Hello,

We sell small household goods online, and our customers in flats and student rooms keep asking for a cheerful little floor robot. We'd like you to design a mini robot sweeper mop: a round machine that sweeps, sucks up and wipes in one pass. It's for hard, level floors. There is no app and no map: press once and it goes. When it runs into something it must find its own way out, because "it got stuck" is the most common reason these come back.

It should pass under furniture that stands 70 mm off the floor, measure no more than 290 mm across everything that sticks out, and weigh under 650 g. We want at least 0.2 m/s, an hour's run on a charge, and room for 50 g of dirt. It has to take dust, hair and fine sand, and reach the floor right along a wall. The wiping part must come off for washing.

It charges from any 5 V USB phone charger. People will try other adapters that fit, and that mustn't ruin it. The battery must be certified to UN 38.3, as we ship by air.

Every unit travels singly by parcel, so it must work after a 1 m drop in its carton. Customers should be able to change the battery and the worn sweeping parts, and clear wound-up hair, with one small cross-head screwdriver.

We plan on 200,000 a year. The maker is an ordinary small-appliance firm. It has presses, plastics and rubber moulding, machining, metal forming, textile cutting, printing and assembly lines, and the usual suppliers of castings, springs, electronics, motors, fasteners and packaging.

Could you let us have a proposal?

Kind regards,
Product manager

**Design reasoning**

**What has to happen when it hits a chair leg**

The hard sentence in the brief is that the robot must find its own way out, without a map. The usual answer is two driven wheels, a bumper with switches and a processor. Each wheel would need a gear train about 75 mm long, so the pair takes 150 mm of the width, just where the bin and battery want to be. The wheels also reverse, so the brushes would need a third motor or they would throw dirt outward at every retreat.

I prefer one motor that always turns the same way and a drive that steers itself. Two wheels on one axle sit in a small turret that swivels freely. An upright shaft comes down through the swivel and drives the axle through bevel gears. In free travel the tyres' grip holds the turret straight. When the body is blocked, the torque rises until the tyres scrub and the turret swings to a free direction. No wire crosses the swivel, and the same motor can drive the brushes.

I size this at the 650 g limit. The turret stands 61 mm ahead of the centre and the rear wheels 71.5 mm behind it, so with the weight in the middle the turret carries 6.38 × 71.5 / 132.5 = 3.44 N. Scrubbing both tyres at half the 25 mm track takes at most 3.44 × 12.5 × μ, which is 26 mN m at μ = 0.6 and 43 mN m at μ = 1.

A size 130 motor gives about 0.7 mN m at 10,500 rpm. Four stages of 12:36 teeth make 81:1, so the output gear has 0.7 × 81 × 0.7 = 40 mN m at 130 rpm. Two brushes at an estimated 4 mN m each take 12 of that, as they turn 1.5 times as fast. The sum is 38 mN m on a normal floor. On a very grippy one it is 55, which the motor reaches by slowing down, since it stalls at 3.7 × 81 × 0.7 = 210 mN m.

That stall torque would wreck the turret's small bevel teeth. At 80 mN m they see 16 N on a 2.3 mm face, about 37 MPa; at stall it would be about 97 MPa. So a slip clutch sits inside the output gear: three acetal spring arms with noses in twelve notches, meant to let go at about 80 mN m. It slips in one direction only, so the motor's polarity must be checked at assembly. Brushes that sweep inward show that it is right.

The turret's bevel pair steps up 20:10. The axle then turns at 10,500 / 40.5 = 259 rpm, and a 17 mm tyre gives 0.23 m/s.

**Getting dirt to a 65 mm mouth**

The brushes stand 73 mm either side of the middle, 15.5 mm behind the turret's axis, and sweep circles of 110 mm. Their tips reach 128 mm from the centre line where the body reaches 125, so they touch a wall that the body rubs along. They turn in opposite directions and throw dirt toward the suction mouth behind the turret.

Each brush is nearly 72 mm from its driving gear. A gear train would need several idlers a side, and a brush caught on a cable would load every tooth. A 1.5 mm round belt spans the distance and slips instead.

The mouth's lips are 3.5 mm above the floor in front and 2.5 mm behind. The riser is 65 × 5.2 mm, so 2 L/s gives 2,000 / 338 = 5.9 m/s just above its flared mouth and somewhat more at its narrower top. I expect that to lift dust, hair and fine sand; the flow is an estimate. A TPE scraper behind the mouth stops missed grit that is coarser than the gap under it; finer dust is left to the cloth. It hangs 0.5 mm off the floor, so that it takes no weight from the tyres. A clamp on top of the base would be reached only by opening the shell, whose screws lie over 40 mm deep, so scraper and clamp lie in a recess of the underside and are screwed on from below. The recess is 13.6 mm long and mouth and cloth leave only 12.5 mm between them, so it reaches over the cloth's front edge. It is 5.2 mm deep, which keeps clamp and screw heads clear of the cloth.

**A cloth that may not pull**

A sprung mop plate would scrub better, but drag is what swings the turret. With drag F, one tyre carries F/2 + 17F/25 = 1.18F. At 500 g and μ = 0.6 a tyre holds 0.8 N, so anything over about 0.67 N of drag turns the robot off its path. A plate pressed with 2 N at a friction of 0.5 would do that all the time. The cloth therefore lies on the floor by its own weight, towed by limp loop tapes on two hook pads. It peels off for washing.

**Stacking fan and bin under 70 mm**

The bin's shelf lies over the fan, so the height adds up there. A second can motor 25 mm long in place of a flat one of 12.3 mm would raise the 62 mm body to about 75 mm. I take the flat motor and let the impeller's hub reach down round it like a bell. Air goes from the riser through bin, felt, impeller and scroll to the rear grille. A foam ring seals the bin to the fan and is squeezed from 3 to 2 mm.

**Power**

The rails draw 1.1 A at 3.7 V, about 4 W. One 18650 cell of 1,200 mAh gives 1.2 / 1.1 = 1.09 h. It is bought with a protection board and lies behind its own door in the underside.

The charging socket is a 3.5 × 1.35 barrel, and a wrong adapter can fit it. A fuse, a diode and an over-voltage cut-off therefore stand before the charger. Each motor has its own resettable fuse. These parts are specified, but not yet drawn on the board. The fan starts 0.3 s after the drive, so the cell's 3 A plugs see 0.45 + 2.3 = 2.75 A in a normal start at 3.7 V. A full cell at 4.2 V makes it about 3.1 A, so the fan still needs a softer start. The motor and lamp leads run in clips along the base, well below the belts.

**Making 200,000 of them**

At this volume nearly every piece is injection moulded. Base, shell, lid and bin are ABS, mostly with 1.4 to 1.6 mm walls and about 1 degree of draft. Snap barbs are formed through windows by the other half of the mould, so the housings need no slides; only the belt grooves do.

The gearbox halves and the turret carrier are acetal, because steel shafts turn directly in them, greased. Acetal gears run on nylon ones, except where the two equal compound gears meet. That pair relies on its grease. Shafts are cold-formed from 2 mm wire. Felt, foam and cloth are die cut. Motors, cell, belts, tufts, pins, screws and connectors are bought.

**Putting it together, and taking it apart**

The gearbox is closed on the bench and screwed to the base from above. From below come the turret carrier, the turret gear pressed against an anvil on the shaft's top, the axle with its wheels, and the cover. Spindles and belts follow, then scraper, rear wheels, lamp, fan, cell and board. Six screws from below close the shell. The bin drops in under the lid, and the brushes and cloth go on last.

For the owner, each brush has one screw and the battery door one. Three screws free the scraper, once the cloth is peeled off. Two screws free the turret cover, and the axle then lifts out with its hair. The turret gear itself is not meant to come off again.

**Check against the brief**

- One press: provided for, one latching button is to start both motors; the circuit it works is still to be drawn on the board.
- Volume, 200,000 a year: the processes suit it; mould cavities and line times are still to be worked out.
- Height: met, 62 mm of 70.
- Width: met within 290 mm, 256 mm from side to side over the bristles, and 266 mm on the worst slant, from a bristle tip to the rim opposite.
- Mass: met on estimate, 500 g of 650 g; even 560 g would pass.
- Speed: met by calculation at the cell's nominal 3.7 V, 0.23 m/s. To be tested near the end of a charge, when the voltage and the speed fall: at the same motor load it drops below 0.2 m/s under about 3.3 V, so the gearing must be made faster.
- One hour's run: to be tested. A new cell gives 1.09 h by calculation, which leaves little for ageing or a heavier load. Aged to 80% it gives 0.87 h, so an 18650 of higher capacity must go into the bay.
- 50 g of dirt: met for sand, as about 60 ml lies below the riser's top, or 90 g at 1.5 g/ml. Missed for crumbs and fluff, which fill that space before they weigh 50 g. No bin that fits this body holds 50 g of fluff, so I ask you: is room for 50 g of sand enough, if the bin is emptied sooner after crumbs and fluff?
- Dust, hair and fine sand: to be tested. Grit that doesn't fit under the 3.5 mm lip stays behind.
- Along walls: met while the body rubs along one. Where it only meets a wall head on, the bristles stop about 25 mm short, and square corners are not reached fully. If that isn't enough for you, the brushes must move forward.
- Freeing itself: the torque is there; to be tested among real furniture. At a stair edge it won't free itself, as the floor sensors, which the model still lacks, will hold it there until someone turns it round. This stays open: may it wait there, or must it back away by itself?
- Wiping: the cloth comes off, but it dusts and doesn't scrub. Please tell me whether dusting will do; scrubbing would need more grip at the tyres.
- USB charging and wrong adapters: provided for, but the circuit is still to be drawn on the board, the lead from USB to the barrel plug is still to be chosen and the cut-off is to be tested.
- UN 38.3: to be shown by the cell supplier's certificate.
- 1 m drop: to be tested, once the carton and its padding are designed. The cell's door and the lid's catches are what I would watch.
- One screwdriver: met for battery, brushes, scraper and hair.

One weak spot I can't accept. Nothing senses a stair edge, so it must stay on one level, or it may fall on someone below. Before release it needs floor sensors that stop it short of the edge, where it will wait to be turned round; their stopping distance is to be tested. How many it takes and where they sit has to be worked out, as the turret can also push the body backwards, and so has the way of their leads to the board. Until then this need is missed: the model has no floor sensors.

There are weak spots that I accept. The brush hubs clear the floor by only 2 mm, so rug edges and thresholds turn it back. Apart from those sensors, the power button is the only stop.

design.py (build123d, millimetres) builds the pieces and their assembly, and ends with product, the parts list, where each made piece names the folder of its shop programs. Its other words: bodies: what moves as one, the first standing still; joins: how the copies of a body hold; joints: a tree, each at 0 in the pose drawn; holds_by: the pair that keeps a setting, or hand, or load; flexible: thin and springy; stops: copies that meet at the end of a range; loops: pins that close a linkage; couples: gears, screws, belts and cables; rolls: how it runs on the floor; cables: drawn only; order: each copy with the way it comes from, and how far; show: about six seconds of the product at work; along: threaded on before the wire is fixed; in_place: wound, tied or threaded where it sits; yearly: how many are made in a year; spec: the ratings, loads, sizes and flows of such a product; turn: leaves its place by turning; drives: what moves each axis; tools: tool points with their payload. Part 1 of 3:

FILE: design.py
"""Round mini robot sweeper and mop with a bump-and-go turret drive. It stands on its wheels and travels toward -y."""

import math

from build123d import *


# Mouldings and screws
WALL = 1.6
RIB = 1.2
DRAFT = 1
FINE = 0.6  # draft of ribs, bosses and bores
SHUT = 3  # lean of edges along which the mould's halves shut on each other
COVE, THIN_COVE, ROOT = 0.8, 0.7, 0.4  # inside radii: between walls, between thinner walls, and at the roots of ribs and bosses
SCREW = 2.2  # ST2.2 tapping screws
PILOT = 1.75
CLEAR, COARSE = 2.5, 2.8  # clearance holes; the coarse one where acetal meets ABS over a long way
BOSS = 5
EAR = 7.6
SUNK = 0.02  # a rounded root that runs into others starts so far under its face
GATE_SUNK = 0.6  # of a pin gate, under a face that bears
SPIGOT = 0.8  # a boss enters its ear so far
SMALL_SCREW = 1.7
CUT = Mode.SUBTRACT

# Body
RADIUS = 125
TOP = 62
UNDER = 6  # ground clearance
FLOOR = UNDER + WALL
FLAT_R = 115.5
CHAMFER_Z = 14
SEAM = 20
LIP = SEAM + 4
BASE_R = RADIUS - WALL - 0.4
SHOULDER = 8  # radius of the top edge
NOTCH_X, NOTCH_W = 121.7, 14
CASE_R, CASE_ANGLES = 111, (0, 64, 116, 180, 244, 296)
CASE_HOLE, CASE_Z = 5.4, 50
GUSSET_ANGLES = (16, 32, 48, 132, 148, 164, 196, 212, 228, 260, 280, 312, 328, 344)
GRILLE_W, GRILLE_LOW, GRILLE_TOP = 90, 15, 44
KEEPER_ANGLES = (78, 102)
VENT_W, VENT_H, VENT_PITCH, VENT_COUNT, VENT_ROWS = 1.8, 6.4, 4, 19, (20.5, 28.5, 36.5)
LAMP_Y, LAMP_SEAT = -111.5, 12.6

# Gears
MODULE, PRESSURE, BACKLASH, SHIFT = 0.5, 20, 0.1, 0.3
PINION, WHEEL, TAKE_OFF, AXLE_PINION, DRIVER = 12, 36, 24, 10, 20  # teeth
CENTRES = MODULE * (PINION + WHEEL) / 2
FACE, PINION_FACE, HUB = 3, 4.2, 4.4
MOTOR_BEVELS, TURRET_BEVELS = (PINION, WHEEL, MODULE, 0.72), (AXLE_PINION, DRIVER, 0.6, 0.66)  # teeth, module, and the teeth's small end as a share of the large end
BEVEL_BACK, BEVEL_WEB = 5.3, 3.4  # back face and web of a bevel wheel, from the apex
SHAFT = 2
TIGHT, RUNNING = SHAFT - 0.05, SHAFT + 0.2
BORE_FLOOR = 1  # of a blind bore, on which a pressed shaft stops

# Slip clutch inside the output gear. It lets go at about 0.08 N m: twice what the turret needs to swing, and half of what its teeth bear
OUTPUT_Z, CLUTCH_Z, CLUTCH_TOP = 27.2, 28.5, 32
CLUTCH_R, NOTCHES, DETENT = 6.5, 12, 0.4  # the gear's bore, its notches, and how deep the noses sit in them
ARMS, ARM_SWEEP, ARM_ROOT, ARM_TIP, SPOKE_SWEEP = 3, -76, 1.5, 1, -22  # from the nose back to the spoke, against the gear's turning

# Turret
TURRET_Y = -61
WELL_D, WELL_RIM, WELL_TOP = 35.6, 1.2, 18
JOURNAL, JOURNAL_BOSS, THRUST_RING = 8, 11.4, 17  # the ring takes the weight on the turret
TYRE_D, TYRE_W, TRACK, TREADS = 17, 3.7, 25, 48
RIM_D, LUGS, LUG_H, LUG_L, LUG_W = 13.4, 6, 0.5, 2.4, 1.4
AXLE_Z = TYRE_D / 2
AXLE_L = TRACK + TYRE_W
AXLE_END = 1.6  # the wheels' seats, over whose knurls the pinion passes
HUB_PROUD = 0.4  # of the drive wheels
UPRIGHT_Z, UPRIGHT_L = AXLE_Z + 3.2, 32  # its top stands out of the gearbox, where an anvil backs it while the turret gear is pressed on
COVER_D, WAIST, COVER_EAR, COVER_BAY = 32, 18.4, 21.6, 22
COVER_Z, CARRIER_Z, CARRIER_ROOF = 3, 5.4, 15.6
CARRIER_WALL = 1.4
COVER_SCREWS = [(-6.7, -6.7), (6.7, 6.7)]
COVER_SEAT = COVER_Z + 1.4
WINDOW_W, WINDOW_L, WINDOW_Y = 6.6, 3.4, 8.4

# Gearbox, about the turret's axis; its shafts run greased in the moulded bores
BOX_Z = 25
MOTOR_Z = 34.2  # the motor's axis, and the split between case and lid
BOX_TOP = 2 * MOTOR_Z - BOX_Z
THIRD = (CENTRES * math.cos(math.radians(60)), -CENTRES * math.sin(math.radians(60)))
IDLER = (-THIRD[0], THIRD[1])
SECOND, FIRST = (CENTRES, 0), (2 * CENTRES, 0)
LOW_GEAR_Z, SECOND_Z, END_PLAY = 28.3, 32.5, 0.15  # lower ends of the gears
COMPOUND_L = PINION_FACE + FACE + 0.8
HEX, HEX_Z, HEX_TOP = 3.2, 30, 32.2  # the upright shaft's collar, which the clutch drives
MOTOR_X = 39
LID_SCREWS = [(4, 14.6), (0, -25.3), (58, 14.6), (37, -14.6)]
BOX_FEET, FOOT_PLAY = [(-23, 0), (34, 15.2), (50, -15.2)], 0.8  # the pilot ring alone centres the case; its feet have room for the scatter of both mouldings
TAKE_OFF_Z, TAKE_OFF_L = BOX_TOP + 0.7, 24
POST_D = 4.4

# Drive motor, size 130
MOTOR_D, MOTOR_FLATS, MOTOR_L, MOTOR_CAP, MOTOR_TABS, MOTOR_TAB_X = 20.1, 15.1, 25, 5, 3, 6.6
MOTOR_BOSS, MOTOR_BOSS_H, MOTOR_SHAFT_L = 6.1, 1.6, 8

# Brushes
BRUSH_X, BRUSH_Y = 73, -45.5
BRUSHES = [(BRUSH_X, BRUSH_Y), (-BRUSH_X, BRUSH_Y)]
BRUSH_TURN = (12, -3)
RECESS_D, RECESS_TOP = 41, 13.5
HUB_D, HUB_Z, HUB_TOP, HUB_RIM = 28, 2, 11, 2
HUB_SEAT, SOCKET_Z, SOCKET_TOP, FLATS = 4, 5.6, 13.2, 4.2
TUFTS, TUFT_D, TUFT_Z, TUFT_ROOT = 6, 3, 4.7, 5.5
ANCHOR_W = TUFT_D + 0.6
SPOKE_W, SPOKE_R, SPOKE_TOP = 4.6, 6.6, 8.4  # the spokes that hold the tufts' blind holes
TUFT_DROOP, TUFT_BEND = 10, 5  # the holes' slope, and how far the floor bends the bristles back up
SWEEP_D, TUFT_FAN, FILAMENTS = 110, 21, 26
SPINDLE_D, TOWER_TOP, SPINDLE_LIFT = 5.6, 45.5, 0.5  # the spindles and the idler run greased
BELT, SMALL_PULLEY, LARGE_PULLEY, PULLEY_W = 1.5, 10, 20, 3.6
SMALL_FLANGE = 10.6  # inside its gear's root circle, so that the mating gear's teeth pass it
BELT_Z = TAKE_OFF_Z + FACE + PULLEY_W / 2
BELT_RUN = (BRUSH_X - THIRD[0], BRUSH_Y - TURRET_Y - THIRD[1])

# Rear wheels
REAR_X, REAR_Y, REAR_D, REAR_W = 68, 71.5, 23, 6.8
REARS = [(REAR_X, REAR_Y), (-REAR_X, REAR_Y)]
REAR_Z = REAR_D / 2
POCKET_W, POCKET_L, POCKET_RIM = 12.5, 29.6, 1.1
REAR_PIN, PIN_SLOT = 20, 3.4
CLIP_X, CLIP_W = 3.75, 1.3  # the pin's clips, from the wheel's middle
CLIP_TIP, CLIP_ROOT, CLIP_BARB, POCKET_ROOF = 8.8, 4.5, 0.5, REAR_D + 1.5

# Suction mouth, scraper and mop
MOUTH_Y, MOUTH_W, MOUTH_L = -11, 71, 11.5
SNOUT_Z, SNOUT_FRONT, RISER_TOP = 2.5, 3.5, 40  # the snout's rear and front lips
RISER_W, RISER_L, FLARE = 65, 5.2, 1.3  # the fan's 2 L/s rise here at 6 to 7 m/s
SCRAPER_Y, SCRAPER_W, SCRAPER_T = 2.5, 72, 1.2
SCRAPER_GAP = 0.5  # above the floor, so that it takes no weight off the turret
FLANGE_L, FLANGE_T = 12.4, 1.4
SCRAPER_SEAT, CLAMP_Z, CLAMP_TOP = 11.2, 9.6, 15.2  # roof of the recess in the underside, and the lower and upper ends of its screw bosses
CLAMP_Y = SCRAPER_Y + (FLANGE_L - SCRAPER_T) / 2
CLAMP_SCREWS = [(-30, 0.9), (0, 0.9), (30, 0.9)]  # along the middle of the clamp, which lies behind the blade
CLOTH_Y, CLOTH_W, CLOTH_L, CLOTH_T = 31, 156, 47.5, 3
STITCH, YARN = 4, 0.6  # its overlocked edge
PAD_X, PAD_Y, PAD_W, PAD_L, HOOK_T, PAD_RECESS = 53, 27.5, 25, 30, 1.5, 1  # hook pads
LOOP_W, LOOP_T, LOOP_ENDS, LOOP_RAMP = 38, 1, (-48, 24), 5  # loop tapes, about their hook pads
FLOAT = UNDER + PAD_RECESS - HOOK_T - LOOP_T - CLOTH_T  # the cloth can rise 1.5 before it takes weight off the wheels

# Battery bay
DOOR_X, DOOR_Y, DOOR_W, DOOR_L = -88, 17, 22, 79
DOOR_SCREW_Y, DOOR_TAB, TAB_TOP, DOOR_SEAT = 43.5, 9, 8.6, 7.2
TONGUE_W, TONGUE_L = 8, 2
BAY_W, BAY_L, BAY_TOP = 19.6, 76, 27.3
CELL_D, CELL_L, CELL_Y, CELL_Z = 18.4, 68, -2.6, 18  # 18650 cell with its protection board
LEAD_Y, POCKET_TOP, BAY_SOCKET_L, BAY_FLANGE, BAY_WINGS = 32.5, 37, 13, 1, 3  # the cell's connector stands loose in a chimney over the cell's end

# Fan, about its axis
FAN_Y, DISH_D, DISH_H = 71, 43, 1.4
FAN_MOTOR_D, FAN_MOTOR_L, FAN_MOTOR_Z, FAN_SHAFT_L, FAN_HOLES = 24.4, 12.3, 22.3, 8, 8.5  # size 300
MOUNT_Z, MOUNT_FEET = 11.6, [(0, -18), (0, 18)]
IMPELLER_D, EYE_D, BLADES, IMPELLER_Z, BLADE_TOP = 58, 36, 14, 15.8, 31
TONGUE_R, SCROLL_R, THROAT_X, PLENUM_X = 33, 38, 41, -28.5
SCROLL_SPLIT, SCROLL_TOP, INLET_TOP, GASKET_D, GASKET_T = 22, 33.6, 35.5, 46, 3
SCROLL_SCREWS = [(-28, -31), (34, -31), (46.8, 17), (-36.8, 22)]
WIRE_SLOT, SCROLL_END = 4, RADIUS - WALL - 0.5

# Dust bin and lid
BIN_W, BIN_FRONT, BIN_WAIST, BIN_REAR, BIN_TAIL, BIN_CORNER = 88, -23, 45, 99, 56, 12
BIN_WALL, BIN_Z, SHELF_Z, BIN_TOP = 1.4, 17.5, 37.5, 54
LATCH_Y, LATCH_W, LATCH_Z, LATCH_OUT, LEDGE, EAR_W = 12, 8, 45, 3.3, 1.6, 15  # the cover's two latches
LATCH_ROOT, LATCH_NOSE, LATCH_HOOK = LATCH_W + 0.4, BIN_W / 2 + LEDGE - 0.8, LATCH_Z - 0.2
GRIP_Y, GRIP_L = 22, 36  # over the bin's centre of mass
HOLD_Y, HOLD_L = 74, 32  # the lid's rib, which holds the bin on its gasket
SUMP_W, SUMP_L, SUMP_Y, STEP_EDGE = 84, 47, 2.5, 0.9  # the narrow step from sump to shelf has room for no larger outside radius
FILTER_Y, FILTER_INSET, FILTER_T, FRAME_H, FRAME_RIM, FRAME_GRIP = 28.5, 2, 1, 8, 3.6, 6  # 3600 mm2 of felt are open
OUTLET_D, OUTLET_FLAT, FRAME_CLIP, FRAME_BARB, FRAME_CHAMFER = 35, 16.3, 5.2, 0.6, 0.5
LID_Y, LID_R, DECK = 24, 81, TOP - 2.2
CATCH_Z, CATCH_TIP, CATCH_W, BARB, CATCH_ANGLES = 50, 46.5, 8, 0.7, (215, 325)
LID_TONGUE_W, LID_TONGUE_L = 22, 3  # it goes under the shell's roof at the rear, and lines the catches up
SKIRT_Z, WELL_GAP = 46, 1

# Board and controls, about the board's middle
BOARD_X, BOARD_Y, BOARD_Z = -87, 5, 40
BOARD_W, BOARD_L, BOARD_T = 36, 58, 1.6
BOARD_TOP = BOARD_Z + BOARD_T
BOARD_HOLES = [(-1, -24), (-1, 24)]
BOARD_PINS, BOARD_RESTS, BOARD_PIN_HOLE = [(-9, 24), (8, -24)], [(-9, -8), (8, 10)], 2.1
SWITCH_AT, JACK_AT, INDICATORS = (-9, 1), (-9.5, -17), [(2, -17), (2, -10)]
SWITCH_W, SWITCH_H, STEM_TOP, STEM_W, STROKE, SWITCH_PINS = 8.5, 8.2, 12.5, 3.3, 2.5, (2.5, 5)
JACK_H, JACK_NOSE, JACK_PINS = 12.8, 6, [(0, 0), (-3, 0), (0, 2.8)]
SOCKET_X, LAMP_SOCKET, DRIVE_SOCKET, FAN_SOCKET, CELL_SOCKET = 13.5, -16, -6, 4, 15
XH_PITCH, XH_DEPTH, XH_HIGH, XH_ENDS, XH_ROW, PLUG_TOP = 2.5, 5.75, 7, 2.4, 0.5, 9.8  # JST XH
XH_THREE = 3 * XH_PITCH + XH_ENDS
BAY_MOUTH = BAY_TOP + PLUG_TOP - XH_HIGH
LED_PITCH, LED_SPACER = 2.54, 15
BUTTON_D, BUTTON_SUNK, BUTTON_PLAY, STEM_GRIP, COLLAR_Z = 16, 0.4, 0.5, 1.4, TOP - 4  # sunk, so that the robot can lie on its back
WIRE, BEND = 1.4, 5.5  # 24 AWG
CLIPS = [(-26, -31, 0), (26, -31, 0), (-44, -50, 90), (-52, 54, 90)]  # x, y, and the way the wires run


def lean(height, draft=DRAFT):
    """How far a drafted face leans over that height."""
    return abs(height) * math.tan(math.radians(draft))


def polar(r, angle):
    return r * math.cos(math.radians(angle)), r * math.sin(math.radians(angle))


def around(r, angles):
    """Places on a circle, each with its x pointing outward."""
    return [Location((*polar(r, angle), 0), angle) for angle in angles]


def shifted(points, x, y):
    return [(u + x, v + y) for u, v in points]


def outline(*corners):
    """A closed sketch through corners (x, y) or (x, y, radius)."""
    with BuildSketch() as sketch:
        Polygon(*[corner[:2] for corner in corners], align=None)
        for x, y, *radius in corners:
            if radius:
                fillet(sketch.vertices().sort_by_distance((x, y, 0))[0], radius[0])
    return sketch.sketch


def symmetric(*side):
    """An outline that is mirrored about its y axis, from the corners of its right side."""
    return outline(*side, *[(-x, *rest) for x, *rest in side[::-1]])


def drafted(sketch, z0, z1, mode=Mode.ADD, draft=DRAFT):
    """Extrudes a sketch from z0 up or down to z1, narrowing as it goes."""
    start = Plane((0, 0, z0), z_dir=(0, 0, z1 - z0))
    form = extrude(Pos(0, 0, z0) * sketch, abs(z1 - z0), dir=start.z_dir, mode=Mode.PRIVATE).solid()
    sides = [face for face in form.faces() if abs(face.normal_at().Z) < 0.5]
    add(form.draft(sides, start, draft) if draft else form, mode=mode)


def block(width, length, corner, z0, z1, mode=Mode.ADD, draft=DRAFT):
    """A drafted block with round corners, width x length at z0."""
    with BuildSketch() as plan:
        RectangleRounded(width, length, corner) if corner else Rectangle(width, length)
    drafted(plan.sketch, z0, z1, mode, draft)


def peg(d, z0, z1, mode=Mode.ADD, draft=FINE):
    """A round boss or hole, d across at z0, narrowing toward z1."""
    ends = d / 2, d / 2 - lean(z1 - z0, draft)
    with Locations((0, 0, (z0 + z1) / 2)):
        Cone(*(ends if z1 > z0 else ends[::-1]), abs(z1 - z0), mode=mode) if draft else Cylinder(d / 2, abs(z1 - z0), mode=mode)


def turned(*corners, mode=Mode.ADD):
    """Revolves a profile of corners (r, z) or (r, z, radius) about z."""
    add(revolve(Plane.XZ * outline(*corners), Axis.Z, mode=Mode.PRIVATE), mode=mode)


def bore(d, mouth, end, lead=0.3, draft=0):
    """A pin hole from its mouth to its end, with a lead-in."""
    step = math.copysign(lead, end - mouth)
    turned((0, mouth), (d / 2 + lead, mouth), (d / 2, mouth + step), (d / 2 - lean(end - mouth, draft), end), (0, end), mode=CUT)


def level(z, select=Select.LAST):
    """The edges that the last feature left at that height."""
    return edges(select).filter_by(lambda edge: all(abs((edge @ share).Z - z) < 0.01 for share in (0, 0.4, 1)))


def blend(r, z, radius, way=1):
    """The first corners of a turned profile whose wall at r blends into the face at z that it stands on (way 1) or hangs from (way -1)."""
    toe, sunk = r + radius + 0.1, z - 0.1 * way
    return [(toe, sunk), (toe, z), (r, z, radius)]


def post(d, foot, top, root=ROOT, draft=FINE):
    """A round post, standing or hanging, d across at its rounded root."""
    way = math.copysign(1, top - foot)
    turned((0, foot - 0.1 * way), *blend(d / 2, foot, root, way), (d / 2 - lean(top - foot, draft), top), (0, top))


def plinth(width, length, corner, foot, top, root=COVE, draft=DRAFT):
    """A drafted block that stands on the face at foot or hangs from it, with a rounded root."""
    way = math.copysign(1, top - foot)
    sole, toe = foot - SUNK * way, root + 0.1
    with BuildPart() as form:
        block(width + 2 * toe, length + 2 * toe, corner + toe, sole, sole - 0.1 * way, draft=0)
        block(width, length, corner, sole, top, draft=draft)
        fillet(level(sole), root)
    add(form.part)


def screw_boss(foot, top):
    """A boss for a tapping screw, standing or hanging, cored down to its foot."""
    way, slope = math.copysign(1, top - foot), lean(top - foot, FINE)
    hole = [(PILOT / 2 + 0.3, top), (PILOT / 2 + 0.03, top - 0.3 * way), (PILOT / 2 + 0.03 - slope, foot), (PILOT / 2 + 0.03 - slope, foot - 0.1 * way)]
    turned(*blend(BOSS / 2 + slope, foot, ROOT, way), (BOSS / 2, top), *hole)


def seat_on_boss(z, play=0.2, hole=CLEAR):
    """The recess and screw hole of an ear that sits on a boss whose top is at z."""
    peg(BOSS + play, z - SPIGOT, z, CUT, 3)
    peg(hole, z, z + WALL, CUT, 0)


def gate_step(end, way):
    """A step in the end of a hub, which keeps its gate's vestige under the face that bears"""
    with Locations((GATE_SUNK + HUB / 2, 0)):
        block(HUB, 2 * HUB, 0, end, end + way * GATE_SUNK, CUT, 5)


def flank(teeth, shift, module=MODULE):
    """Radius and half angle of an involute tooth at its root, and at the start, middle and tip of its flank."""
    pitch, angle = module * teeth / 2, math.radians(PRESSURE)
    base, root, tip = pitch * math.cos(angle), pitch - module * (1.25 - shift), pitch + module * (1 + shift)
    half = (math.pi / 2 + 2 * shift * math.tan(angle) - BACKLASH / 2 / module) / teeth + math.tan(angle) - angle
    start = max(base, root + 0.05)
    points = [(r, math.degrees(half - math.tan(math.acos(base / r)) + math.acos(base / r))) for r in (start, (start + tip) / 2, tip)]
    return [(root, points[0][1]), *points]


def spur(teeth, shift, z0, z1):
    """Spur teeth with one tooth on +x."""
    points, step, rim = flank(teeth, shift), 360 / teeth, []
    for k in range(teeth):
        rising, falling = ([(*polar(r, k * step + side * a), z0) for r, a in points] for side in (-1, 1))
        lines = [rising[:2], (rising[-1], falling[-1]), falling[:2], (falling[0], (*polar(points[0][0], (k + 1) * step - points[0][1]), z0))]
        rim += [Edge.make_line(*ends) for ends in lines] + [Edge.make_three_point_arc(*side[1:]) for side in (rising, falling)]
    extrude(Face(Wire(rim)), z1 - z0, dir=(0, 0, 1))


def bevel_tip(teeth, mate, module, shift):
    """Radius and height of the tooth tips at the large end; the apex is at the origin and the gear lies below it."""
    cone, addendum = math.atan2(teeth, mate), module * (1 + shift)
    return module * teeth / 2 + addendum * math.cos(cone), addendum * math.sin(cone) - module * mate / 2


def bevel_gaps(teeth, mate, module, small, shift):
    """Cuts straight bevel teeth, with one tooth on +x: the back cone's tooth gap, lofted toward the apex."""
    cone = math.atan2(teeth, mate)
    virtual = teeth / math.cos(cone)
    side = [polar(r, 180 / virtual - a) for r, a in flank(virtual, shift, module)]
    side = [(x - module * virtual / 2, y) for x, y in side]
    side.append((side[-1][0] + 0.3, side[-1][1] + 0.1))
    sections = []
    for share in (1.25, small - 0.12):
        left, right = ([Vector(module * teeth / 2 + v * math.cos(cone), way * u, v * math.sin(cone) - module * mate / 2) * share for v, u in side] for way in (1, -1))
        lines = [(left[0], right[0]), (left[4], right[4]), *[(p[k], p[k + 1]) for p in (left, right) for k in (0, 3)]]
        sections.append(Wire([*[Edge.make_line(*ends) for ends in lines], *[Edge.make_three_point_arc(*p[1:4]) for p in (left, right)]]))
    with PolarLocations(0, teeth, 180 / teeth):
        add(Solid.make_loft(sections, ruled=True), mode=CUT)


def bevel_wheel(pair):
    mate, teeth, module, small = pair
    r, z = bevel_tip(teeth, mate, module, -SHIFT)
    turned((0, -BEVEL_BACK), (r, -BEVEL_BACK), (r, z), (r * small, z * small), (r * small - 0.2, -BEVEL_WEB), (0, -BEVEL_WEB))
    bevel_gaps(teeth, mate, module, small, -SHIFT)


def bevel_pinion(pair, hub_end):
    teeth, mate, module, small = pair
    r, z = bevel_tip(teeth, mate, module, SHIFT)
    turned((0, z), (r, z), (r * small, z * small), (0, z * small))
    bevel_gaps(teeth, mate, module, small, SHIFT)
    peg(HUB, z, -hub_end)
    return z * small


def groove(pitch_d, z):
    """A round-bottomed groove for the belt."""
    r = pitch_d / 2
    with BuildSketch(Plane.XZ) as section:
        with Locations((r + 0.05, z)):
            Circle(BELT / 2 + 0.05)
        Polygon((r, z - BELT / 2), (r + 2, z - BELT / 2 - 0.5), (r + 2, z + BELT / 2 + 0.5), (r, z + BELT / 2), align=None)
    revolve(section.sketch, Axis.Z, mode=CUT)


def scroll_plan(grow=0.0):
    """The outside of the fan scroll, which opens toward the rear."""
    end, front_x = RADIUS - FAN_Y + 2, THROAT_X - SCROLL_R
    rear_x, wall = front_x - SCROLL_R + TONGUE_R, WALL + grow
    join = math.degrees(math.acos((PLENUM_X - wall - rear_x) / (TONGUE_R + wall)))
    rear = shifted([polar(TONGUE_R + wall, a) for a in (180, (180 + join) / 2, join)], rear_x, 0)
    with BuildSketch() as plan:
        with BuildLine():
            ThreePointArc((THROAT_X + wall, 0), (front_x, -SCROLL_R - wall), rear[0])
            ThreePointArc(*rear)
            Polyline(rear[-1], (PLENUM_X - wall, end), (THROAT_X + wall, end), (THROAT_X + wall, 0))
        make_face()
        fillet(plan.vertices().sort_by_distance(rear[-1])[0], 3)
    return plan.sketch


def scroll_room():
    """The air space of the scroll: a widening spiral, its tongue, and the plenum behind the grille."""
    end, front_x = RADIUS - FAN_Y + 4, THROAT_X - SCROLL_R
    rear_x, tongue = front_x - SCROLL_R + TONGUE_R, 58
    join = math.degrees(math.acos((PLENUM_X - rear_x) / (TONGUE_R + WALL)))
    inside = shifted([polar(TONGUE_R, a) for a in (180, 120, tongue)], rear_x, 0)
    outside = shifted([polar(TONGUE_R + WALL, a) for a in (tongue, 100, join)], rear_x, 0)
    with BuildSketch() as plan:
        with BuildLine():
            ThreePointArc((THROAT_X, 0), (front_x, -SCROLL_R), inside[0])
            ThreePointArc(*inside)
            ThreePointArc(inside[-1], (Vector(inside[-1]) + outside[0]) / 2 + polar(WALL / 2, tongue - 90), outside[0])
            ThreePointArc(*outside)
            Polyline(outside[-1], (PLENUM_X, end), (THROAT_X, end), (THROAT_X, 0))
        make_face()
        fillet(plan.vertices().sort_by_distance(outside[-1])[0], COVE + 0.2)
    return plan.sketch


def wheel_arch(grow=0.0):
    """The pocket of a rear wheel with its pin slots; with grow, the hump that covers it."""
    top = POCKET_ROOF + grow
    with BuildPart() as arch:
        block(POCKET_W + 2 * grow, POCKET_L + 2 * grow, 1 + grow, UNDER - POCKET_RIM + grow, top + 1, draft=FINE)
        half = POCKET_L / 2 + grow + 1
        side = outline((-half, 0), (half, 0), (half, top, 13 + grow), (-half, top, 13 + grow))
        extrude(Plane.YZ * side, POCKET_W, both=True, mode=Mode.INTERSECT)
        fillet(arch.edges().filter_by_position(Axis.Z, REAR_D - 5, top), COVE + grow)
        slot = (REAR_PIN - POCKET_W) / 2 + 0.3 - RIB
        with GridLocations(POCKET_W + 2 * RIB + slot, 0, 2, 1):
            block(slot + 2 * grow, PIN_SLOT + 2 * grow, 0.4 + grow / 2, UNDER - POCKET_RIM + grow, REAR_Z + 1.8 + grow)
    return arch.part


def clip_windows():
    """Over each of a rear pin's clips, the window through which the mould forms its barb"""
    top, near, far = POCKET_ROOF + WALL, CLIP_X - 0.3, POCKET_W / 2
    slope = lean(top - REAR_Z, SHUT)
    with BuildPart() as windows:
        side = outline((near, REAR_Z), (far, REAR_Z), (far + lean(top - REAR_Z, FINE), top), (near - slope, top))
        with PolarLocations(0, 2):
            add(extrude(Plane.XZ * side, SHAFT, both=True, mode=Mode.PRIVATE))
        block(2 * POCKET_W, SHAFT + 0.1 + 2 * slope, 0, top, REAR_Z, Mode.INTERSECT, SHUT)
    return windows.part


def pin_clips():
    """At each end of a rear wheel's hub: a stiff cheek on the pocket's wall, and a spring finger that hangs from the roof and hooks under the pin."""
    root, r = POCKET_ROOF + 0.4, SHAFT / 2
    with BuildPart() as finger:
        side = outline((r - CLIP_BARB, root), (r - CLIP_BARB, REAR_Z - 1.1), (r + 0.2, CLIP_TIP), (r + 1.1, CLIP_TIP), (CLIP_ROOT, root))
        extrude(Plane.YZ * side, CLIP_W, both=True)
        block(CLIP_W, 3 * CLIP_ROOT, 0, root, CLIP_TIP, Mode.INTERSECT, FINE)
    with BuildPart() as clips:
        with GridLocations(2 * CLIP_X + CLIP_W, 0, 2, 1):
            add(finger.part)
        cheek = POCKET_W / 2 + 0.4 - CLIP_X
        with Locations((0, -r - 0.9)), GridLocations(2 * CLIP_X + cheek, 0, 2, 1):
            block(cheek, 2, 0, root, CLIP_TIP, draft=FINE)
        with Locations((0, 0, REAR_Z)):
            Cylinder(r, REAR_PIN, rotation=(0, 90, 0), mode=CUT)
    return clips.part


def make_base():
    with BuildPart() as base:
        inner = BASE_R - WALL
        turned((0, UNDER), (BASE_R - 0.3, UNDER), (BASE_R, SEAM), (BASE_R - 0.1, LIP - 0.4), (BASE_R - 0.5, LIP), (inner + 0.1, LIP), (inner - 0.1, CHAMFER_Z + 0.7, 2), (FLAT_R - 0.7, FLOOR, 1), (0, FLOOR))

        # Fan scroll, its bosses and the dish under the fan motor
        with BuildPart(mode=Mode.PRIVATE) as scroll:
            with Locations((0, FAN_Y)):
                drafted(scroll_plan(0.1), FLOOR - 0.5, SCROLL_SPLIT, draft=FINE)
                drafted(scroll_room(), SCROLL_SPLIT, UNDER, CUT, FINE)
                block(RADIUS, RADIUS, 0, FLOOR - SUNK, FLOOR - 0.5, draft=0)  # the floor, into which the wall is blended
                fillet(faces().sort_by(SortBy.AREA)[-2].inner_wires()[0].edges(), COVE)
                with Locations((THROAT_X - 2 * SCROLL_R - WALL / 2, 0)):
                    block(6, WIRE_SLOT, 0, SCROLL_SPLIT, UNDER, CUT)
            peg(2 * inner + 1.6, UNDER, LIP, Mode.INTERSECT)
        with Locations((0, RADIUS - 5)):
            block(GRILLE_W - 4, 20, 0, LIP, GRILLE_LOW + 1.5, CUT, SHUT)  # the exhaust passes over the wall
        add(scroll.part)
        with Locations((0, FAN_Y)):
            r = DISH_D / 2
            turned((0, UNDER - DISH_H), (r - 2.2, UNDER - DISH_H), (r, UNDER), (0, UNDER))
            turned((0, FLOOR - DISH_H), (r - 2.7, FLOOR - DISH_H), (r - 0.5, FLOOR), (0, FLOOR), mode=CUT)
            with Locations(*MOUNT_FEET):
                screw_boss(FLOOR - DISH_H, MOUNT_Z)
            with Locations(*SCROLL_SCREWS):
                screw_boss(FLOOR, SCROLL_SPLIT + SPIGOT)

        # Wall gussets, case posts and the lamp's seat
        for radius, length, angles in ((inner - 2, 5.4, GUSSET_ANGLES), (inner - 3.6, 8.4, CASE_ANGLES[1:3] + CASE_ANGLES[4:])):
            with Locations(*around(radius, angles)):
                block(length, RIB + 0.1, 0, FLOOR - 0.5, SEAM, draft=FINE)
        with Locations(*[polar(CASE_R, a) for a in CASE_ANGLES]):
            post(CASE_HOLE + 2 * WALL, FLOOR - SUNK, CASE_Z + 1.5, COVE)
            peg(CASE_HOLE, UNDER, CASE_Z - WALL, CUT)
            peg(CLEAR, CASE_Z - WALL, CASE_Z, CUT, 0)
            peg(BOSS + 0.6, CASE_Z + 1.5, CASE_Z, CUT, 8)
        with Locations((0, LAMP_Y)):
            post(7.8, FLOOR, LAMP_SEAT)
            bore(5.1, LAMP_SEAT, UNDER)  # 5 mm LED

        # Side notches, on whose sills the shell sits, and the chamfer round the underside
        with PolarLocations(NOTCH_X - 0.5, 2):
            block(2.6, NOTCH_W + 2 * WALL, 0, FLOOR + 2, SEAM, draft=FINE)
        with PolarLocations(NOTCH_X + 5, 2):
            block(10.4, NOTCH_W - 0.6, 0.8, UNDER, SEAM, CUT)
            block(16, NOTCH_W + 2 * WALL + 1.2, 0, LIP, SEAM, CUT, 3)
        rise = (CHAMFER_Z - UNDER) / (BASE_R - 0.2 - FLAT_R)
        turned((FLAT_R - 1, UNDER - rise), (FLAT_R + 12, UNDER - rise), (FLAT_R + 12, UNDER + 12 * rise), mode=CUT)

        # Turret well with its journal bearing, and the gearbox's posts
        with Locations((0, TURRET_Y)):
            r, roof = WELL_D / 2, WELL_TOP + WALL
            turned((0, UNDER - WELL_RIM), (r + 1.3, UNDER - WELL_RIM, 0.5), (r + 1.4, UNDER), *blend(r + WALL, FLOOR, COVE), (r + WALL - 0.25, roof, 2), (JOURNAL_BOSS / 2 + 0.1, roof, COVE), (JOURNAL_BOSS / 2, BOX_Z - 0.5), (JOURNAL_BOSS / 2 - 0.4, BOX_Z - 0.1), (0, BOX_Z - 0.1))
            turned((0, UNDER - WELL_RIM), (r, UNDER - WELL_RIM), (r - 0.25, WELL_TOP, 0.6), (JOURNAL / 2 + 0.6, WELL_TOP), (JOURNAL / 2 + 0.15, WELL_TOP + 0.4), (JOURNAL / 2 + 0.08, BOX_Z), (0, BOX_Z), mode=CUT)
            with Locations(*BOX_FEET):
                screw_boss(FLOOR, BOX_Z + SPIGOT)

        # Brush recesses and towers
        with Locations(*BRUSHES):
            r, roof, hole = RECESS_D / 2, RECESS_TOP + WALL, SPINDLE_D / 2 + 0.2
            mouth = hole + lean(TOWER_TOP - RECESS_TOP, FINE)
            turned((0, FLOOR), *blend(r + WALL, FLOOR, COVE), (r + WALL - 0.3, roof, 2), (mouth + WALL + 0.2, roof, 1), (mouth + WALL - 0.2, TOWER_TOP), (0, TOWER_TOP))
            turned((0, UNDER), (r + 0.4, UNDER), (r, UNDER + 0.4), (r - 0.3, RECESS_TOP, 0.6), (hole, RECESS_TOP), (mouth, TOWER_TOP - 0.3), (mouth + 0.3, TOWER_TOP), (0, TOWER_TOP), mode=CUT)

        # Rear wheel pockets with raised rims, open seats for the pins, and their clips
        with Locations(*REARS):
            add(wheel_arch(WALL - 0.1))
            fillet(level(FLOOR), COVE)
            block(POCKET_W + 2 * POCKET_RIM, POCKET_L + 2 * POCKET_RIM, 2, UNDER, UNDER - POCKET_RIM, draft=3)
            block(REAR_PIN + 0.6 + 2 * POCKET_RIM, PIN_SLOT + 2 * POCKET_RIM, 1.2, UNDER, UNDER - POCKET_RIM, draft=3)
            add(wheel_arch(), mode=CUT)
        with BuildSketch(Plane.YZ) as seat:
            with Locations((0, REAR_Z)):
                Circle(SHAFT / 2)
            Polygon((-PIN_SLOT / 2 + 0.3, UNDER - 2), (PIN_SLOT / 2 - 0.3, UNDER - 2), (SHAFT / 2, REAR_Z), (-SHAFT / 2, REAR_Z), align=None)
        with Locations(*REARS):
            add(extrude(seat.sketch, POCKET_W / 2 + RIB + 0.5, both=True, mode=Mode.PRIVATE), mode=CUT)
            add(pin_clips())
            add(clip_windows(), mode=CUT)

        # Suction slot with its collar, the scraper's recess and bosses, and the bin's rails
        with Locations((0, MOUTH_Y)):
            block(MOUTH_W + 2 * RIB, MOUTH_L + 2 * RIB, 3 + RIB, FLOOR, FLOOR + 4)
            fillet(level(FLOOR), COVE)
            block(MOUTH_W, MOUTH_L, 3, UNDER, FLOOR + 4, CUT, 2)
        with Locations((0, CLAMP_Y)):
            width, length = SCRAPER_W + 1.8, FLANGE_L + 1.2
            plinth(width + 2 * WALL, length + 2 * WALL, 1 + WALL, FLOOR, SCRAPER_SEAT + WALL, ROOT)
            block(width, length, 1, UNDER, SCRAPER_SEAT, CUT)
            with Locations(*CLAMP_SCREWS):
                post(BOSS, SCRAPER_SEAT, CLAMP_Z)
                post(BOSS, SCRAPER_SEAT + WALL, CLAMP_TOP)
                bore(PILOT, CLAMP_Z, CLAMP_TOP)
        with Locations((0, SUMP_Y + 6)), GridLocations(SUMP_W - 7, 0, 2, 1):
            plinth(RIB + 0.1, 20, 0.4, FLOOR, BIN_Z, ROOT, FINE)

        # Recesses for the hook pads
        with Locations((0, PAD_Y)), GridLocations(2 * PAD_X, 0, 2, 1):
            plinth(PAD_W + 1 + 2 * WALL, PAD_L + 1 + 2 * WALL, 1 + WALL, FLOOR, FLOOR + PAD_RECESS, draft=10)
            block(PAD_W + 1, PAD_L + 1, 1, UNDER, UNDER + PAD_RECESS, CUT, 10)
            fillet(level(UNDER + PAD_RECESS), ROOT)

        # Battery bay with the door's recess, screw boss and tongue window, and the board's posts, rests and locating pins
        with Locations((DOOR_X, DOOR_Y)):
            plinth(DOOR_W + 0.4 + 2 * WALL, DOOR_L + 0.4 + 2 * WALL, 2, FLOOR, FLOOR + WALL)
            plinth(BAY_W + 2 * WALL, BAY_L + 2 * WALL, 1.3 + WALL, FLOOR + WALL, BAY_TOP + WALL, ROOT)
            fillet(level(BAY_TOP + WALL), COVE + WALL)
            with Locations((BOARD_X - DOOR_X, BOARD_Y - DOOR_Y)), Locations(BOARD_HOLES[0]):
                peg(BOSS + 1.4, BAY_TOP - 1, BAY_TOP + WALL)  # carries the board's front boss over the rounded edge
            with Locations((0, DOOR_SCREW_Y)):
                post(DOOR_TAB + 2 + 2 * WALL, FLOOR - SUNK / 2, TAB_TOP + WALL, COVE)
                peg(BOSS + 0.4, TAB_TOP, TAB_TOP + 7)
                with Locations((0, -0.6)):
                    block(DOOR_TAB + 2, DOOR_TAB + 3.2, DOOR_TAB / 2 + 0.9, UNDER, TAB_TOP, CUT, 3)
                bore(PILOT, TAB_TOP, TAB_TOP + 7)
            block(DOOR_W + 0.5, DOOR_L + 0.5, 0.8, UNDER, FLOOR, CUT, 2)
            block(BAY_W, BAY_L, 1.3, FLOOR, BAY_TOP, CUT)
            fillet(level(BAY_TOP), COVE)
            with Locations((0, -DOOR_L / 2 - 1)):
                block(TONGUE_W + 0.8, 6, 0, FLOOR, FLOOR + WALL + 0.2, CUT, 0)
            with Locations((0, CELL_Y)), GridLocations(BAY_W - 2, CELL_L + RIB + 0.6, 2, 2):
                block(3, RIB + 0.1, 0, BAY_TOP + 0.5, CELL_Z - 4, draft=FINE)  # the cell's end stops
            with Locations((0, LEAD_Y)):
                stages = (XH_THREE + BAY_WINGS + 0.7, BAY_MOUTH + BAY_FLANGE + 0.1), (XH_THREE + 0.7, POCKET_TOP)
                for width, top in stages:
                    block(width + 2 * RIB, XH_DEPTH + 0.7 + 2 * RIB, RIB, BAY_TOP + WALL - 0.4, min(top + RIB, POCKET_TOP), draft=FINE)
                for width, top in stages:
                    block(width, XH_DEPTH + 0.7, 0, BAY_TOP, top, CUT, FINE)
        with Locations((BOARD_X, BOARD_Y)):
            with Locations(*BOARD_HOLES):
                screw_boss(BAY_TOP + WALL, BOARD_Z)
            with Locations(*BOARD_PINS, *BOARD_RESTS):
                peg(3.2, BAY_TOP + 0.1, BOARD_Z)
            with Locations(*BOARD_PINS):
                r = BOARD_PIN_HOLE / 2 - 0.05
                turned((0, BOARD_Z), (r, BOARD_Z), (r - 0.02, BOARD_TOP + 0.2), (r - 0.4, BOARD_TOP + 1), (0, BOARD_TOP + 1))

        # Clips that pinch the leads, and the sprue's stub under the cloth
        with Locations((0, CLOTH_Y)):
            peg(6, UNDER, UNDER - DISH_H, draft=10)
        with Locations(*[Location((x, y, 0), way) for x, y, way in CLIPS]), GridLocations(0, 2 * WIRE + RIB - 0.1, 1, 2):
            block(5, RIB, 0.4, FLOOR, FLOOR + 5)
    return base.part


def bin_plan(grow=0.0):
    """The dust bin's rim, seen from above."""
    half = [(BIN_W / 2, BIN_FRONT), (BIN_W / 2, BIN_WAIST), (BIN_TAIL / 2, BIN_REAR)]
    with BuildSketch() as plan:
        add(outline(*[(x, y, BIN_CORNER) for x, y in half + [(-x, y) for x, y in half[::-1]]]))
        if grow:
            offset(amount=grow)
    return plan.sketch


def bin_well(grow, z):
    """The room round the bin and its latches, from z down to the skirt's edge."""
    with BuildPart() as well:
        drafted(bin_plan(grow), z, SKIRT_Z)
        with Locations((0, LATCH_Y)):
            block(BIN_W + 2 * (LATCH_OUT + grow), EAR_W + 2 * grow, 1 + grow, z, SKIRT_Z)
    return well.part


def make_shell():
    with BuildPart() as shell:
        roof, crown = TOP - WALL, RADIUS - lean(TOP - SEAM)
        turned((0, SEAM), (RADIUS, SEAM), (crown, TOP, SHOULDER), (0, TOP))
        with PolarLocations(NOTCH_X + 5, 2):
            block(10 + 2 * lean(TOP - SEAM), NOTCH_W + 1, 1.6, TOP, SEAM, CUT)
        with BuildPart(mode=CUT):
            turned((0, SEAM), (RADIUS - WALL + 0.3, SEAM), (RADIUS - WALL, SEAM + 0.5), (crown - WALL, roof, SHOULDER - WALL), (0, roof))
            with PolarLocations(NOTCH_X + 5, 2):
                block(10 + 2 * lean(TOP - SEAM) + 2 * WALL, NOTCH_W + 1 + 2 * WALL, 1.6 + WALL, TOP, SEAM, CUT)
            with Locations(*around(RADIUS - 6, KEEPER_ANGLES)):
                block(4.4, RIB + 0.2, 0, TOP, GRILLE_TOP - 2, CUT, FINE)  # ribs that keep the grille
        with Locations((0, RADIUS)):
            block(GRILLE_W + 1.2, 24, 0, SEAM, GRILLE_TOP + 0.2, CUT, SHUT)

        # Screw posts
        with Locations(*[polar(CASE_R, a) for a in CASE_ANGLES]):
            screw_boss(roof, CASE_Z)

        # Pips that keep the brush spindles down while a brush is screwed on
        with Locations(*BRUSHES):
            tip = BELT_Z + PULLEY_W / 2 + SPINDLE_LIFT
            turned(*blend(3.2, roof, ROOT, -1), (3.1, tip), (2.1, tip), (2, roof, ROOT), (0, roof), (0, roof + 0.1))

        # Recess for the lid, with its catches, finger scoop and tongue slot, and the bin's well
        with Locations((0, LID_Y)):
            post(2 * (LID_R + 0.4 + WALL), roof, DECK - WALL, COVE, DRAFT)
            with Locations(*around(LID_R + 0.5 + WALL / 2, CATCH_ANGLES)):
                block(WALL + 0.1, CATCH_W + 4, 0, roof, CATCH_Z, draft=FINE)
            with Locations((0, -LID_R - 2)):
                plinth(26 + 2 * WALL, 14 + 2 * WALL, 6 + WALL, roof, DECK - 3 - WALL, draft=10)
                block(26, 14, 6, TOP, DECK - 3, CUT, 10)
                fillet(level(DECK - 3), COVE)
            turned((0, TOP), (LID_R + 0.4, TOP), (LID_R + 0.4 - lean(TOP - DECK), DECK, ROOT), (0, DECK), mode=CUT)
            turned((0, TOP), (LID_R + 0.8, TOP), (LID_R + 0.3, TOP - 0.5), (0, TOP - 0.5), mode=CUT)
            with Locations(*around(LID_R - 2.1, CATCH_ANGLES)):
                block(5, CATCH_W + 2, 0, DECK + 0.2, DECK - WALL - 0.1, CUT, 0)
        add(bin_well(WELL_GAP + WALL, DECK - WALL))
        fillet(level(DECK - WALL), COVE)
        add(bin_well(WELL_GAP, DECK), mode=CUT)
        with Locations((0, LID_Y + LID_R - 1)):
            block(LID_TONGUE_W + 0.6, 12, 0, roof, DECK - WALL, CUT, 0)

        # Button hole with its collar, jack well and indicator holes
        with Locations((BOARD_X, BOARD_Y)):
            with Locations(SWITCH_AT):
                post(BUTTON_D + 1 + 2 * RIB, roof, COLLAR_Z, draft=DRAFT)
                peg(BUTTON_D + 1.1, TOP, COLLAR_Z, CUT, DRAFT)
            with Locations(JACK_AT):
                post(10 + 2 * WALL, roof, BOARD_TOP + JACK_H - WALL, draft=2)
                peg(10.2, TOP, BOARD_TOP + JACK_H, CUT, 2)
                fillet(level(BOARD_TOP + JACK_H), ROOT)
                peg(JACK_NOSE + 1, TOP, BOARD_TOP + JACK_H - WALL, CUT, 0)
            with Locations(*INDICATORS):
                bore(3.8, roof, TOP, 0.5)
    return shell.part


def catch_face():
    """A catch of the lid, seen from outside: its edges lean, and its tip is tapered to find the window."""
    half, land = CATCH_W / 2, CATCH_Z - 1
    return Plane.YZ * symmetric((half - 1.7, CATCH_TIP), (half - lean(DECK - land, SHUT), land), (half + lean(TOP - DECK, SHUT), TOP))


def make_lid():
    with BuildPart() as lid:
        roof, hook, nose, tip = TOP - WALL, CATCH_Z - 0.1, LID_R + 0.4 + BARB, CATCH_TIP
        turned((0, roof), (LID_R - WALL, roof), (LID_R - WALL + 0.1, DECK), (LID_R, DECK), (LID_R - 0.05, TOP, 0.8), (0, TOP))
        with BuildPart(mode=Mode.PRIVATE) as catch:
            barb = [(LID_R + 0.25, hook + 0.3), (nose, hook - 0.4), (nose, hook - 0.9), (LID_R - 0.4, tip)]
            turned((LID_R - 1.3, DECK + 0.7), (LID_R - 0.2, DECK + 0.7), (LID_R + 0.05, DECK), *barb, (LID_R - 1.1, tip))
            extrude(catch_face(), nose + 1, dir=(1, 0, 0), mode=Mode.INTERSECT)
        with Locations(*around(0, CATCH_ANGLES)):
            add(catch.part)
        with BuildPart():  # tongue, tapered to find its slot
            end, low, half = LID_R + LID_TONGUE_L, DECK - 1, LID_TONGUE_W / 2
            turned((LID_R - WALL + 0.1, roof - 0.1), (end - 1, roof - 0.1), (end, DECK), (end - 0.1, low), (LID_R - WALL + 0.2, low))
            drafted(outline((-half, 0), (half, 0), (half, LID_R), (half - 2, end + 1), (2 - half, end + 1), (-half, LID_R)), low, roof, Mode.INTERSECT, 0)
        with Locations((0, HOLD_Y - LID_Y)):
            block(RIB - 0.1, HOLD_L, 0.4, roof, BIN_TOP + BIN_WALL, draft=FINE)
    return lid.part


def grille_face(inset=0.0):
    """The grille seen from behind: above the seam its ends lean with the shell's window"""
    half, top = GRILLE_W / 2 - inset, GRILLE_TOP - inset
    return symmetric((half, GRILLE_LOW), (half, SEAM), (half - lean(top - SEAM, SHUT), top, 1))


def make_grille():
    def ring(r0, r1, z0, z1):
        turned(*[(r - lean(z - SEAM) * (z > SEAM), z) for r, z in ((r0, z0), (r1, z0), (r1, z1), (r0, z1))])

    with BuildPart() as grille:
        ring(RADIUS - WALL, RADIUS, GRILLE_LOW, GRILLE_TOP)
        face = grille_face()
        extrude(Plane.XZ * face, -RADIUS - 1, mode=Mode.INTERSECT)
        with BuildPart():  # flange behind the shell's wall
            ring(RADIUS - WALL - 1.5, RADIUS - WALL - 0.15, LIP + 0.1, GRILLE_TOP + 3)
            with BuildPart():
                ring(RADIUS - WALL - 0.5, RADIUS - WALL + 0.5, LIP + 0.1, GRILLE_TOP)
                extrude(Plane.XZ * face, -RADIUS - 1, mode=Mode.INTERSECT)
            with BuildSketch(Plane.XZ):
                with Locations((0, GRILLE_TOP - 10)):
                    Rectangle(GRILLE_W + 6, 30)
                add(grille_face(1.8), mode=CUT)
            extrude(amount=-RADIUS - 1, mode=Mode.INTERSECT)
        with BuildSketch(Plane.XZ):
            for k, z in enumerate(VENT_ROWS):
                with Locations((0, z)), GridLocations(VENT_PITCH, 0, VENT_COUNT + k % 2, 1):
                    SlotOverall(VENT_H, VENT_W, rotation=90)
        extrude(amount=-RADIUS - 1, mode=CUT)
    return grille.part


def make_button():
    with BuildPart() as button:
        r, top, flange, stem = BUTTON_D / 2, TOP - BUTTON_SUNK, COLLAR_Z - BUTTON_PLAY, BOARD_TOP + STEM_TOP
        turned((0, top), (r - 0.05, top, 1), (r, flange), (r + 1.4, flange), (r + 1.4, flange - RIB), (r - 1.3, flange - RIB), (r - 1.4, top - WALL), (0, top - WALL))
        peg(7.2, top - WALL, stem - STEM_GRIP)
        block(STEM_W - 0.04, STEM_W - 0.04, 0, stem - STEM_GRIP, stem, CUT, 0)
        block(STEM_W + 0.5, STEM_W + 0.5, 0, stem - STEM_GRIP, stem - STEM_GRIP + 0.3, CUT, 45)
        peg(2.6, stem, top - WALL, CUT)
    return button.part


def make_battery_door():
    with BuildPart() as door:
        block(DOOR_W, DOOR_L, 0.6, UNDER, FLOOR)
        with Locations((0, DOOR_SCREW_Y)):
            with Locations((0, -0.8)):
                block(DOOR_TAB, DOOR_TAB + 1.6, DOOR_TAB / 2 - 0.1, UNDER, TAB_TOP)
            peg(4.8, UNDER, DOOR_SEAT, CUT, 3)
            peg(CLEAR, DOOR_SEAT, TAB_TOP, CUT, 0)
        front = -DOOR_L / 2
        tongue = outline((front + 2.6, FLOOR), (front + 2, FLOOR + 1.4), (front - TONGUE_L, FLOOR + 1.4), (front - TONGUE_L, FLOOR + 0.5), (front - 1, FLOOR + 0.1), (front + 0.1, FLOOR + 0.1), (front + 0.1, FLOOR))
        extrude(Plane.YZ * tongue, TONGUE_W / 2, both=True)
        with Locations((0, front + 2.4)):
            block(13, 1.3, 0.6, UNDER, UNDER + 0.6, CUT, 5)  # nail groove
    return door.part


def make_cell_pad():
    with BuildPart() as pad:
        block(12, 50, 1, 0, 2, draft=0)
    return pad.part


def carrier_plan(inset):
    with BuildSketch() as plan:
        Circle(COVER_D / 2 - 0.3 - inset)
        Rectangle(WAIST - 2 * inset, COVER_D, mode=Mode.INTERSECT)
        fillet(plan.vertices(), 2.4 - inset)
    return plan.sketch


def axle_slot():
    """The open seat of the drive axle, which widens toward its mouth"""
    half = RUNNING / 2
    mouth = half + lean(AXLE_Z - CARRIER_Z - 0.4, SHUT)
    return Plane.YZ * symmetric((mouth + 0.3, CARRIER_Z), (mouth, CARRIER_Z + 0.4), (half - lean(half, SHUT), AXLE_Z + half, half - 0.05))

def make_turret_carrier():
    with BuildPart() as carrier:
        roof = CARRIER_ROOF + WALL
        drafted(carrier_plan(0), CARRIER_Z, roof, draft=FINE)
        drafted(carrier_plan(CARRIER_WALL), CARRIER_Z, CARRIER_ROOF, CUT, FINE)
        with Locations(*COVER_SCREWS):
            peg(4.2, CARRIER_ROOF, CARRIER_Z)
        fillet(level(CARRIER_ROOF, Select.ALL), THIN_COVE)
        r = JOURNAL / 2
        turned((0, roof), *blend(r, roof, THIN_COVE), (r - 0.07, BOX_Z - 0.9), (r - 0.5, BOX_Z - 0.4), (0, BOX_Z - 0.4))
        turned((THRUST_RING / 2 - 1.4, roof), (THRUST_RING / 2, roof), (THRUST_RING / 2 - 0.1, WELL_TOP), (THRUST_RING / 2 - 1.3, WELL_TOP))
        fillet(level(roof), ROOT)
        bore(RUNNING, CARRIER_ROOF, BOX_Z)
        with Locations(*COVER_SCREWS):
            bore(0.8 * SMALL_SCREW, CARRIER_Z, CARRIER_ROOF - 1, 0.2)
        with BuildPart():  # tongues that locate the cover
            with GridLocations(0, 2 * WINDOW_Y, 1, 2):
                block(WINDOW_W - 0.1, WINDOW_L - 0.2, 0, CARRIER_ROOF, COVER_Z + 0.2, draft=FINE)
            fillet(edges().group_by(Axis.Z)[0].filter_by(Axis.X), 1.3)
        fillet(level(CARRIER_ROOF), ROOT)
        extrude(axle_slot(), WAIST, both=True, mode=CUT)
    return carrier.part


def make_turret_cover():
    with BuildPart() as cover:
        with BuildSketch(Plane.XY.offset(COVER_Z)):
            Circle(COVER_D / 2)
            Rectangle(COVER_EAR, COVER_D, mode=Mode.INTERSECT)
            with GridLocations(WAIST + 6, 0, 2, 1):
                RectangleRounded(6, COVER_BAY, 0.8, mode=CUT)
        extrude(amount=CARRIER_Z - COVER_Z)
        with GridLocations(0, 2 * WINDOW_Y, 1, 2):
            block(WINDOW_W + 0.1, WINDOW_L + 0.1, 0, CARRIER_Z, COVER_Z, CUT, 2)
        with Locations(*COVER_SCREWS):
            peg(3.6, COVER_Z, COVER_SEAT, CUT, 2)
            peg(SMALL_SCREW + 0.2, COVER_SEAT, CARRIER_Z, CUT, 0)
        # Room for the pinion, its thrust rib, and keepers in the axle's slots
        block(WAIST - 2 * CARRIER_WALL - 0.4, 7, 1, CARRIER_Z, COVER_Z + 1.4, CUT, 3)
        with Locations((-2.7, 0)):
            block(RIB, 4, 0, COVER_Z + 1.4, AXLE_Z - RUNNING / 2 - 0.1)
        with GridLocations(WAIST - CARRIER_WALL, 0, 2, 1):
            block(RIB, SHAFT, 0, CARRIER_Z, AXLE_Z - RUNNING / 2)
    return cover.part


def lugs(mode):
    """The lugs on a drive wheel's rim, which key its tyre against slipping and walking off"""
    with PolarLocations(RIM_D / 2, LUGS):
        Box(2 * LUG_H, LUG_L, LUG_W, mode=mode)


def make_drive_wheel():
    with BuildPart() as wheel:
        r, h = RIM_D / 2, TYRE_W / 2
        turned((0, -h), (r, -h), (r, h - 0.4), (r - 0.3, h), (0, h))
        turned((HUB / 2, h), (HUB / 2 + 0.1, -h + 1.4), (r - 1.4, -h + 1.4), (r - 1.3, h), mode=CUT)
        turned((0, h), (HUB / 2, h), (HUB / 2 - 0.5, h + HUB_PROUD), (0, h + HUB_PROUD))
        lugs(Mode.ADD)
        bore(AXLE_END - 0.05, -h, h + HUB_PROUD, (SHAFT - AXLE_END) / 2)
    return wheel.part


def make_drive_tyre():
    with BuildPart() as tyre:
        with BuildSketch():
            Circle(TYRE_D / 2)
            Circle(RIM_D / 2 - 0.1, mode=CUT)
            with PolarLocations(TYRE_D / 2, TREADS, 180 / TREADS):
                Circle(0.25, mode=CUT)
        extrude(amount=TYRE_W / 2, both=True)
        lugs(CUT)
    return tyre.part


def wire_shaft(length):
    with BuildPart() as shaft:
        Cylinder(SHAFT / 2, length, align=(Align.CENTER, Align.CENTER, Align.MIN))
        chamfer(shaft.edges().filter_by(GeomType.CIRCLE), 0.2)
    return shaft.part


def axle_profile():
    """The drive axle: a thinner seat for each wheel, which stops on the cone behind it."""
    r, end = SHAFT / 2, AXLE_END / 2
    half = [(0, 0), (end - 0.2, 0), (end, 0.2), (end, TYRE_W - r + end), (r, TYRE_W)]
    return half + [(u, AXLE_L - z) for u, z in half[::-1]]


def make_drive_axle():
    with BuildPart() as axle:
        turned(*axle_profile())
    return axle.part


def make_upright_shaft():
    with BuildPart() as shaft:
        add(wire_shaft(UPRIGHT_L))
        with BuildSketch(Plane.XY.offset(HEX_Z - UPRIGHT_Z)):
            RegularPolygon(HEX / 2, 6, major_radius=False)
        extrude(amount=HEX_TOP - HEX_Z)
    return shaft.part


def make_take_off_shaft():
    return wire_shaft(TAKE_OFF_L)


def make_axle_pinion():
    with BuildPart() as pinion:
        end = WAIST / 2 - CARRIER_WALL - 0.2
        front = bevel_pinion(TURRET_BEVELS, end)
        peg(3.2, front, -3.5, draft=0)
        bore(TIGHT, -end, 0)
        gate_step(-end, 1)
    return pinion.part


def make_turret_gear():
    with BuildPart() as gear:
        bevel_wheel(TURRET_BEVELS)
        end = AXLE_Z - CARRIER_ROOF + END_PLAY
        peg(HUB, -BEVEL_BACK, end)
        peg(HUB, -BEVEL_WEB, AXLE_Z - UPRIGHT_Z + BORE_FLOOR)
        bore(TIGHT, end, AXLE_Z - UPRIGHT_Z)
    return gear.part


def make_motor_pinion():
    with BuildPart() as pinion:
        end = MOTOR_X - FIRST[0] - MOTOR_BOSS_H - 0.5
        tip = MOTOR_X - FIRST[0] - MOTOR_SHAFT_L
        front = bevel_pinion(MOTOR_BEVELS, end)
        peg(3, front, BORE_FLOOR - tip, draft=0)
        bore(TIGHT, -end, -tip)
    return pinion.part


def make_bevel_compound():
    with BuildPart() as gear:
        bevel_wheel(MOTOR_BEVELS)
        start, end = SECOND_Z + PINION_FACE - 0.6 - MOTOR_Z, SECOND_Z + COMPOUND_L - MOTOR_Z
        peg(7.5, -BEVEL_WEB, start)
        spur(PINION, SHIFT, start, end - 0.3)
        peg(HUB, end - 0.3, end)
        peg(HUB, -BEVEL_BACK, LOW_GEAR_Z - MOTOR_Z)
        bore(TIGHT, LOW_GEAR_Z - MOTOR_Z, end)
    return gear.part


def make_spur_compound():
    with BuildPart() as gear:
        spur(WHEEL, -SHIFT, PINION_FACE, PINION_FACE + FACE)
        spur(PINION, SHIFT, 0.2, PINION_FACE)
        peg(HUB, 0, COMPOUND_L, draft=0)
        turned((HUB / 2 + 0.4, PINION_FACE + FACE), (HUB / 2 + 0.6, PINION_FACE + WALL), (6.8, PINION_FACE + WALL), (7, PINION_FACE + FACE), mode=CUT)
        bore(TIGHT, COMPOUND_L, 0)
        gate_step(COMPOUND_L, -1)
    return gear.part


def detent(low, high):
    """A nose or notch of the clutch on +x, with flanks of 45 degrees, from one radius to another."""
    apex = CLUTCH_R + DETENT + 0.2
    return outline((low, low - apex), (high, high - apex), (high, apex - high), (low, apex - low))


def make_output_gear():
    with BuildPart() as gear:
        spur(WHEEL, -SHIFT, OUTPUT_Z + 0.3, CLUTCH_TOP)
        peg(HUB, OUTPUT_Z + 0.3, OUTPUT_Z)
        with BuildSketch(Plane.XY.offset(CLUTCH_Z)):
            Circle(CLUTCH_R)
            with PolarLocations(0, NOTCHES):
                add(detent(CLUTCH_R - 0.3, CLUTCH_R + DETENT + 0.08))
        extrude(amount=CLUTCH_TOP - CLUTCH_Z, mode=CUT)
        turned((0, CLUTCH_TOP), (CLUTCH_R + 0.3, CLUTCH_TOP), (CLUTCH_R - 0.1, CLUTCH_TOP - 0.4), (0, CLUTCH_TOP - 0.4), mode=CUT)
        bore(SHAFT + 0.1, CLUTCH_Z, OUTPUT_Z, 0.2)
    return gear.part
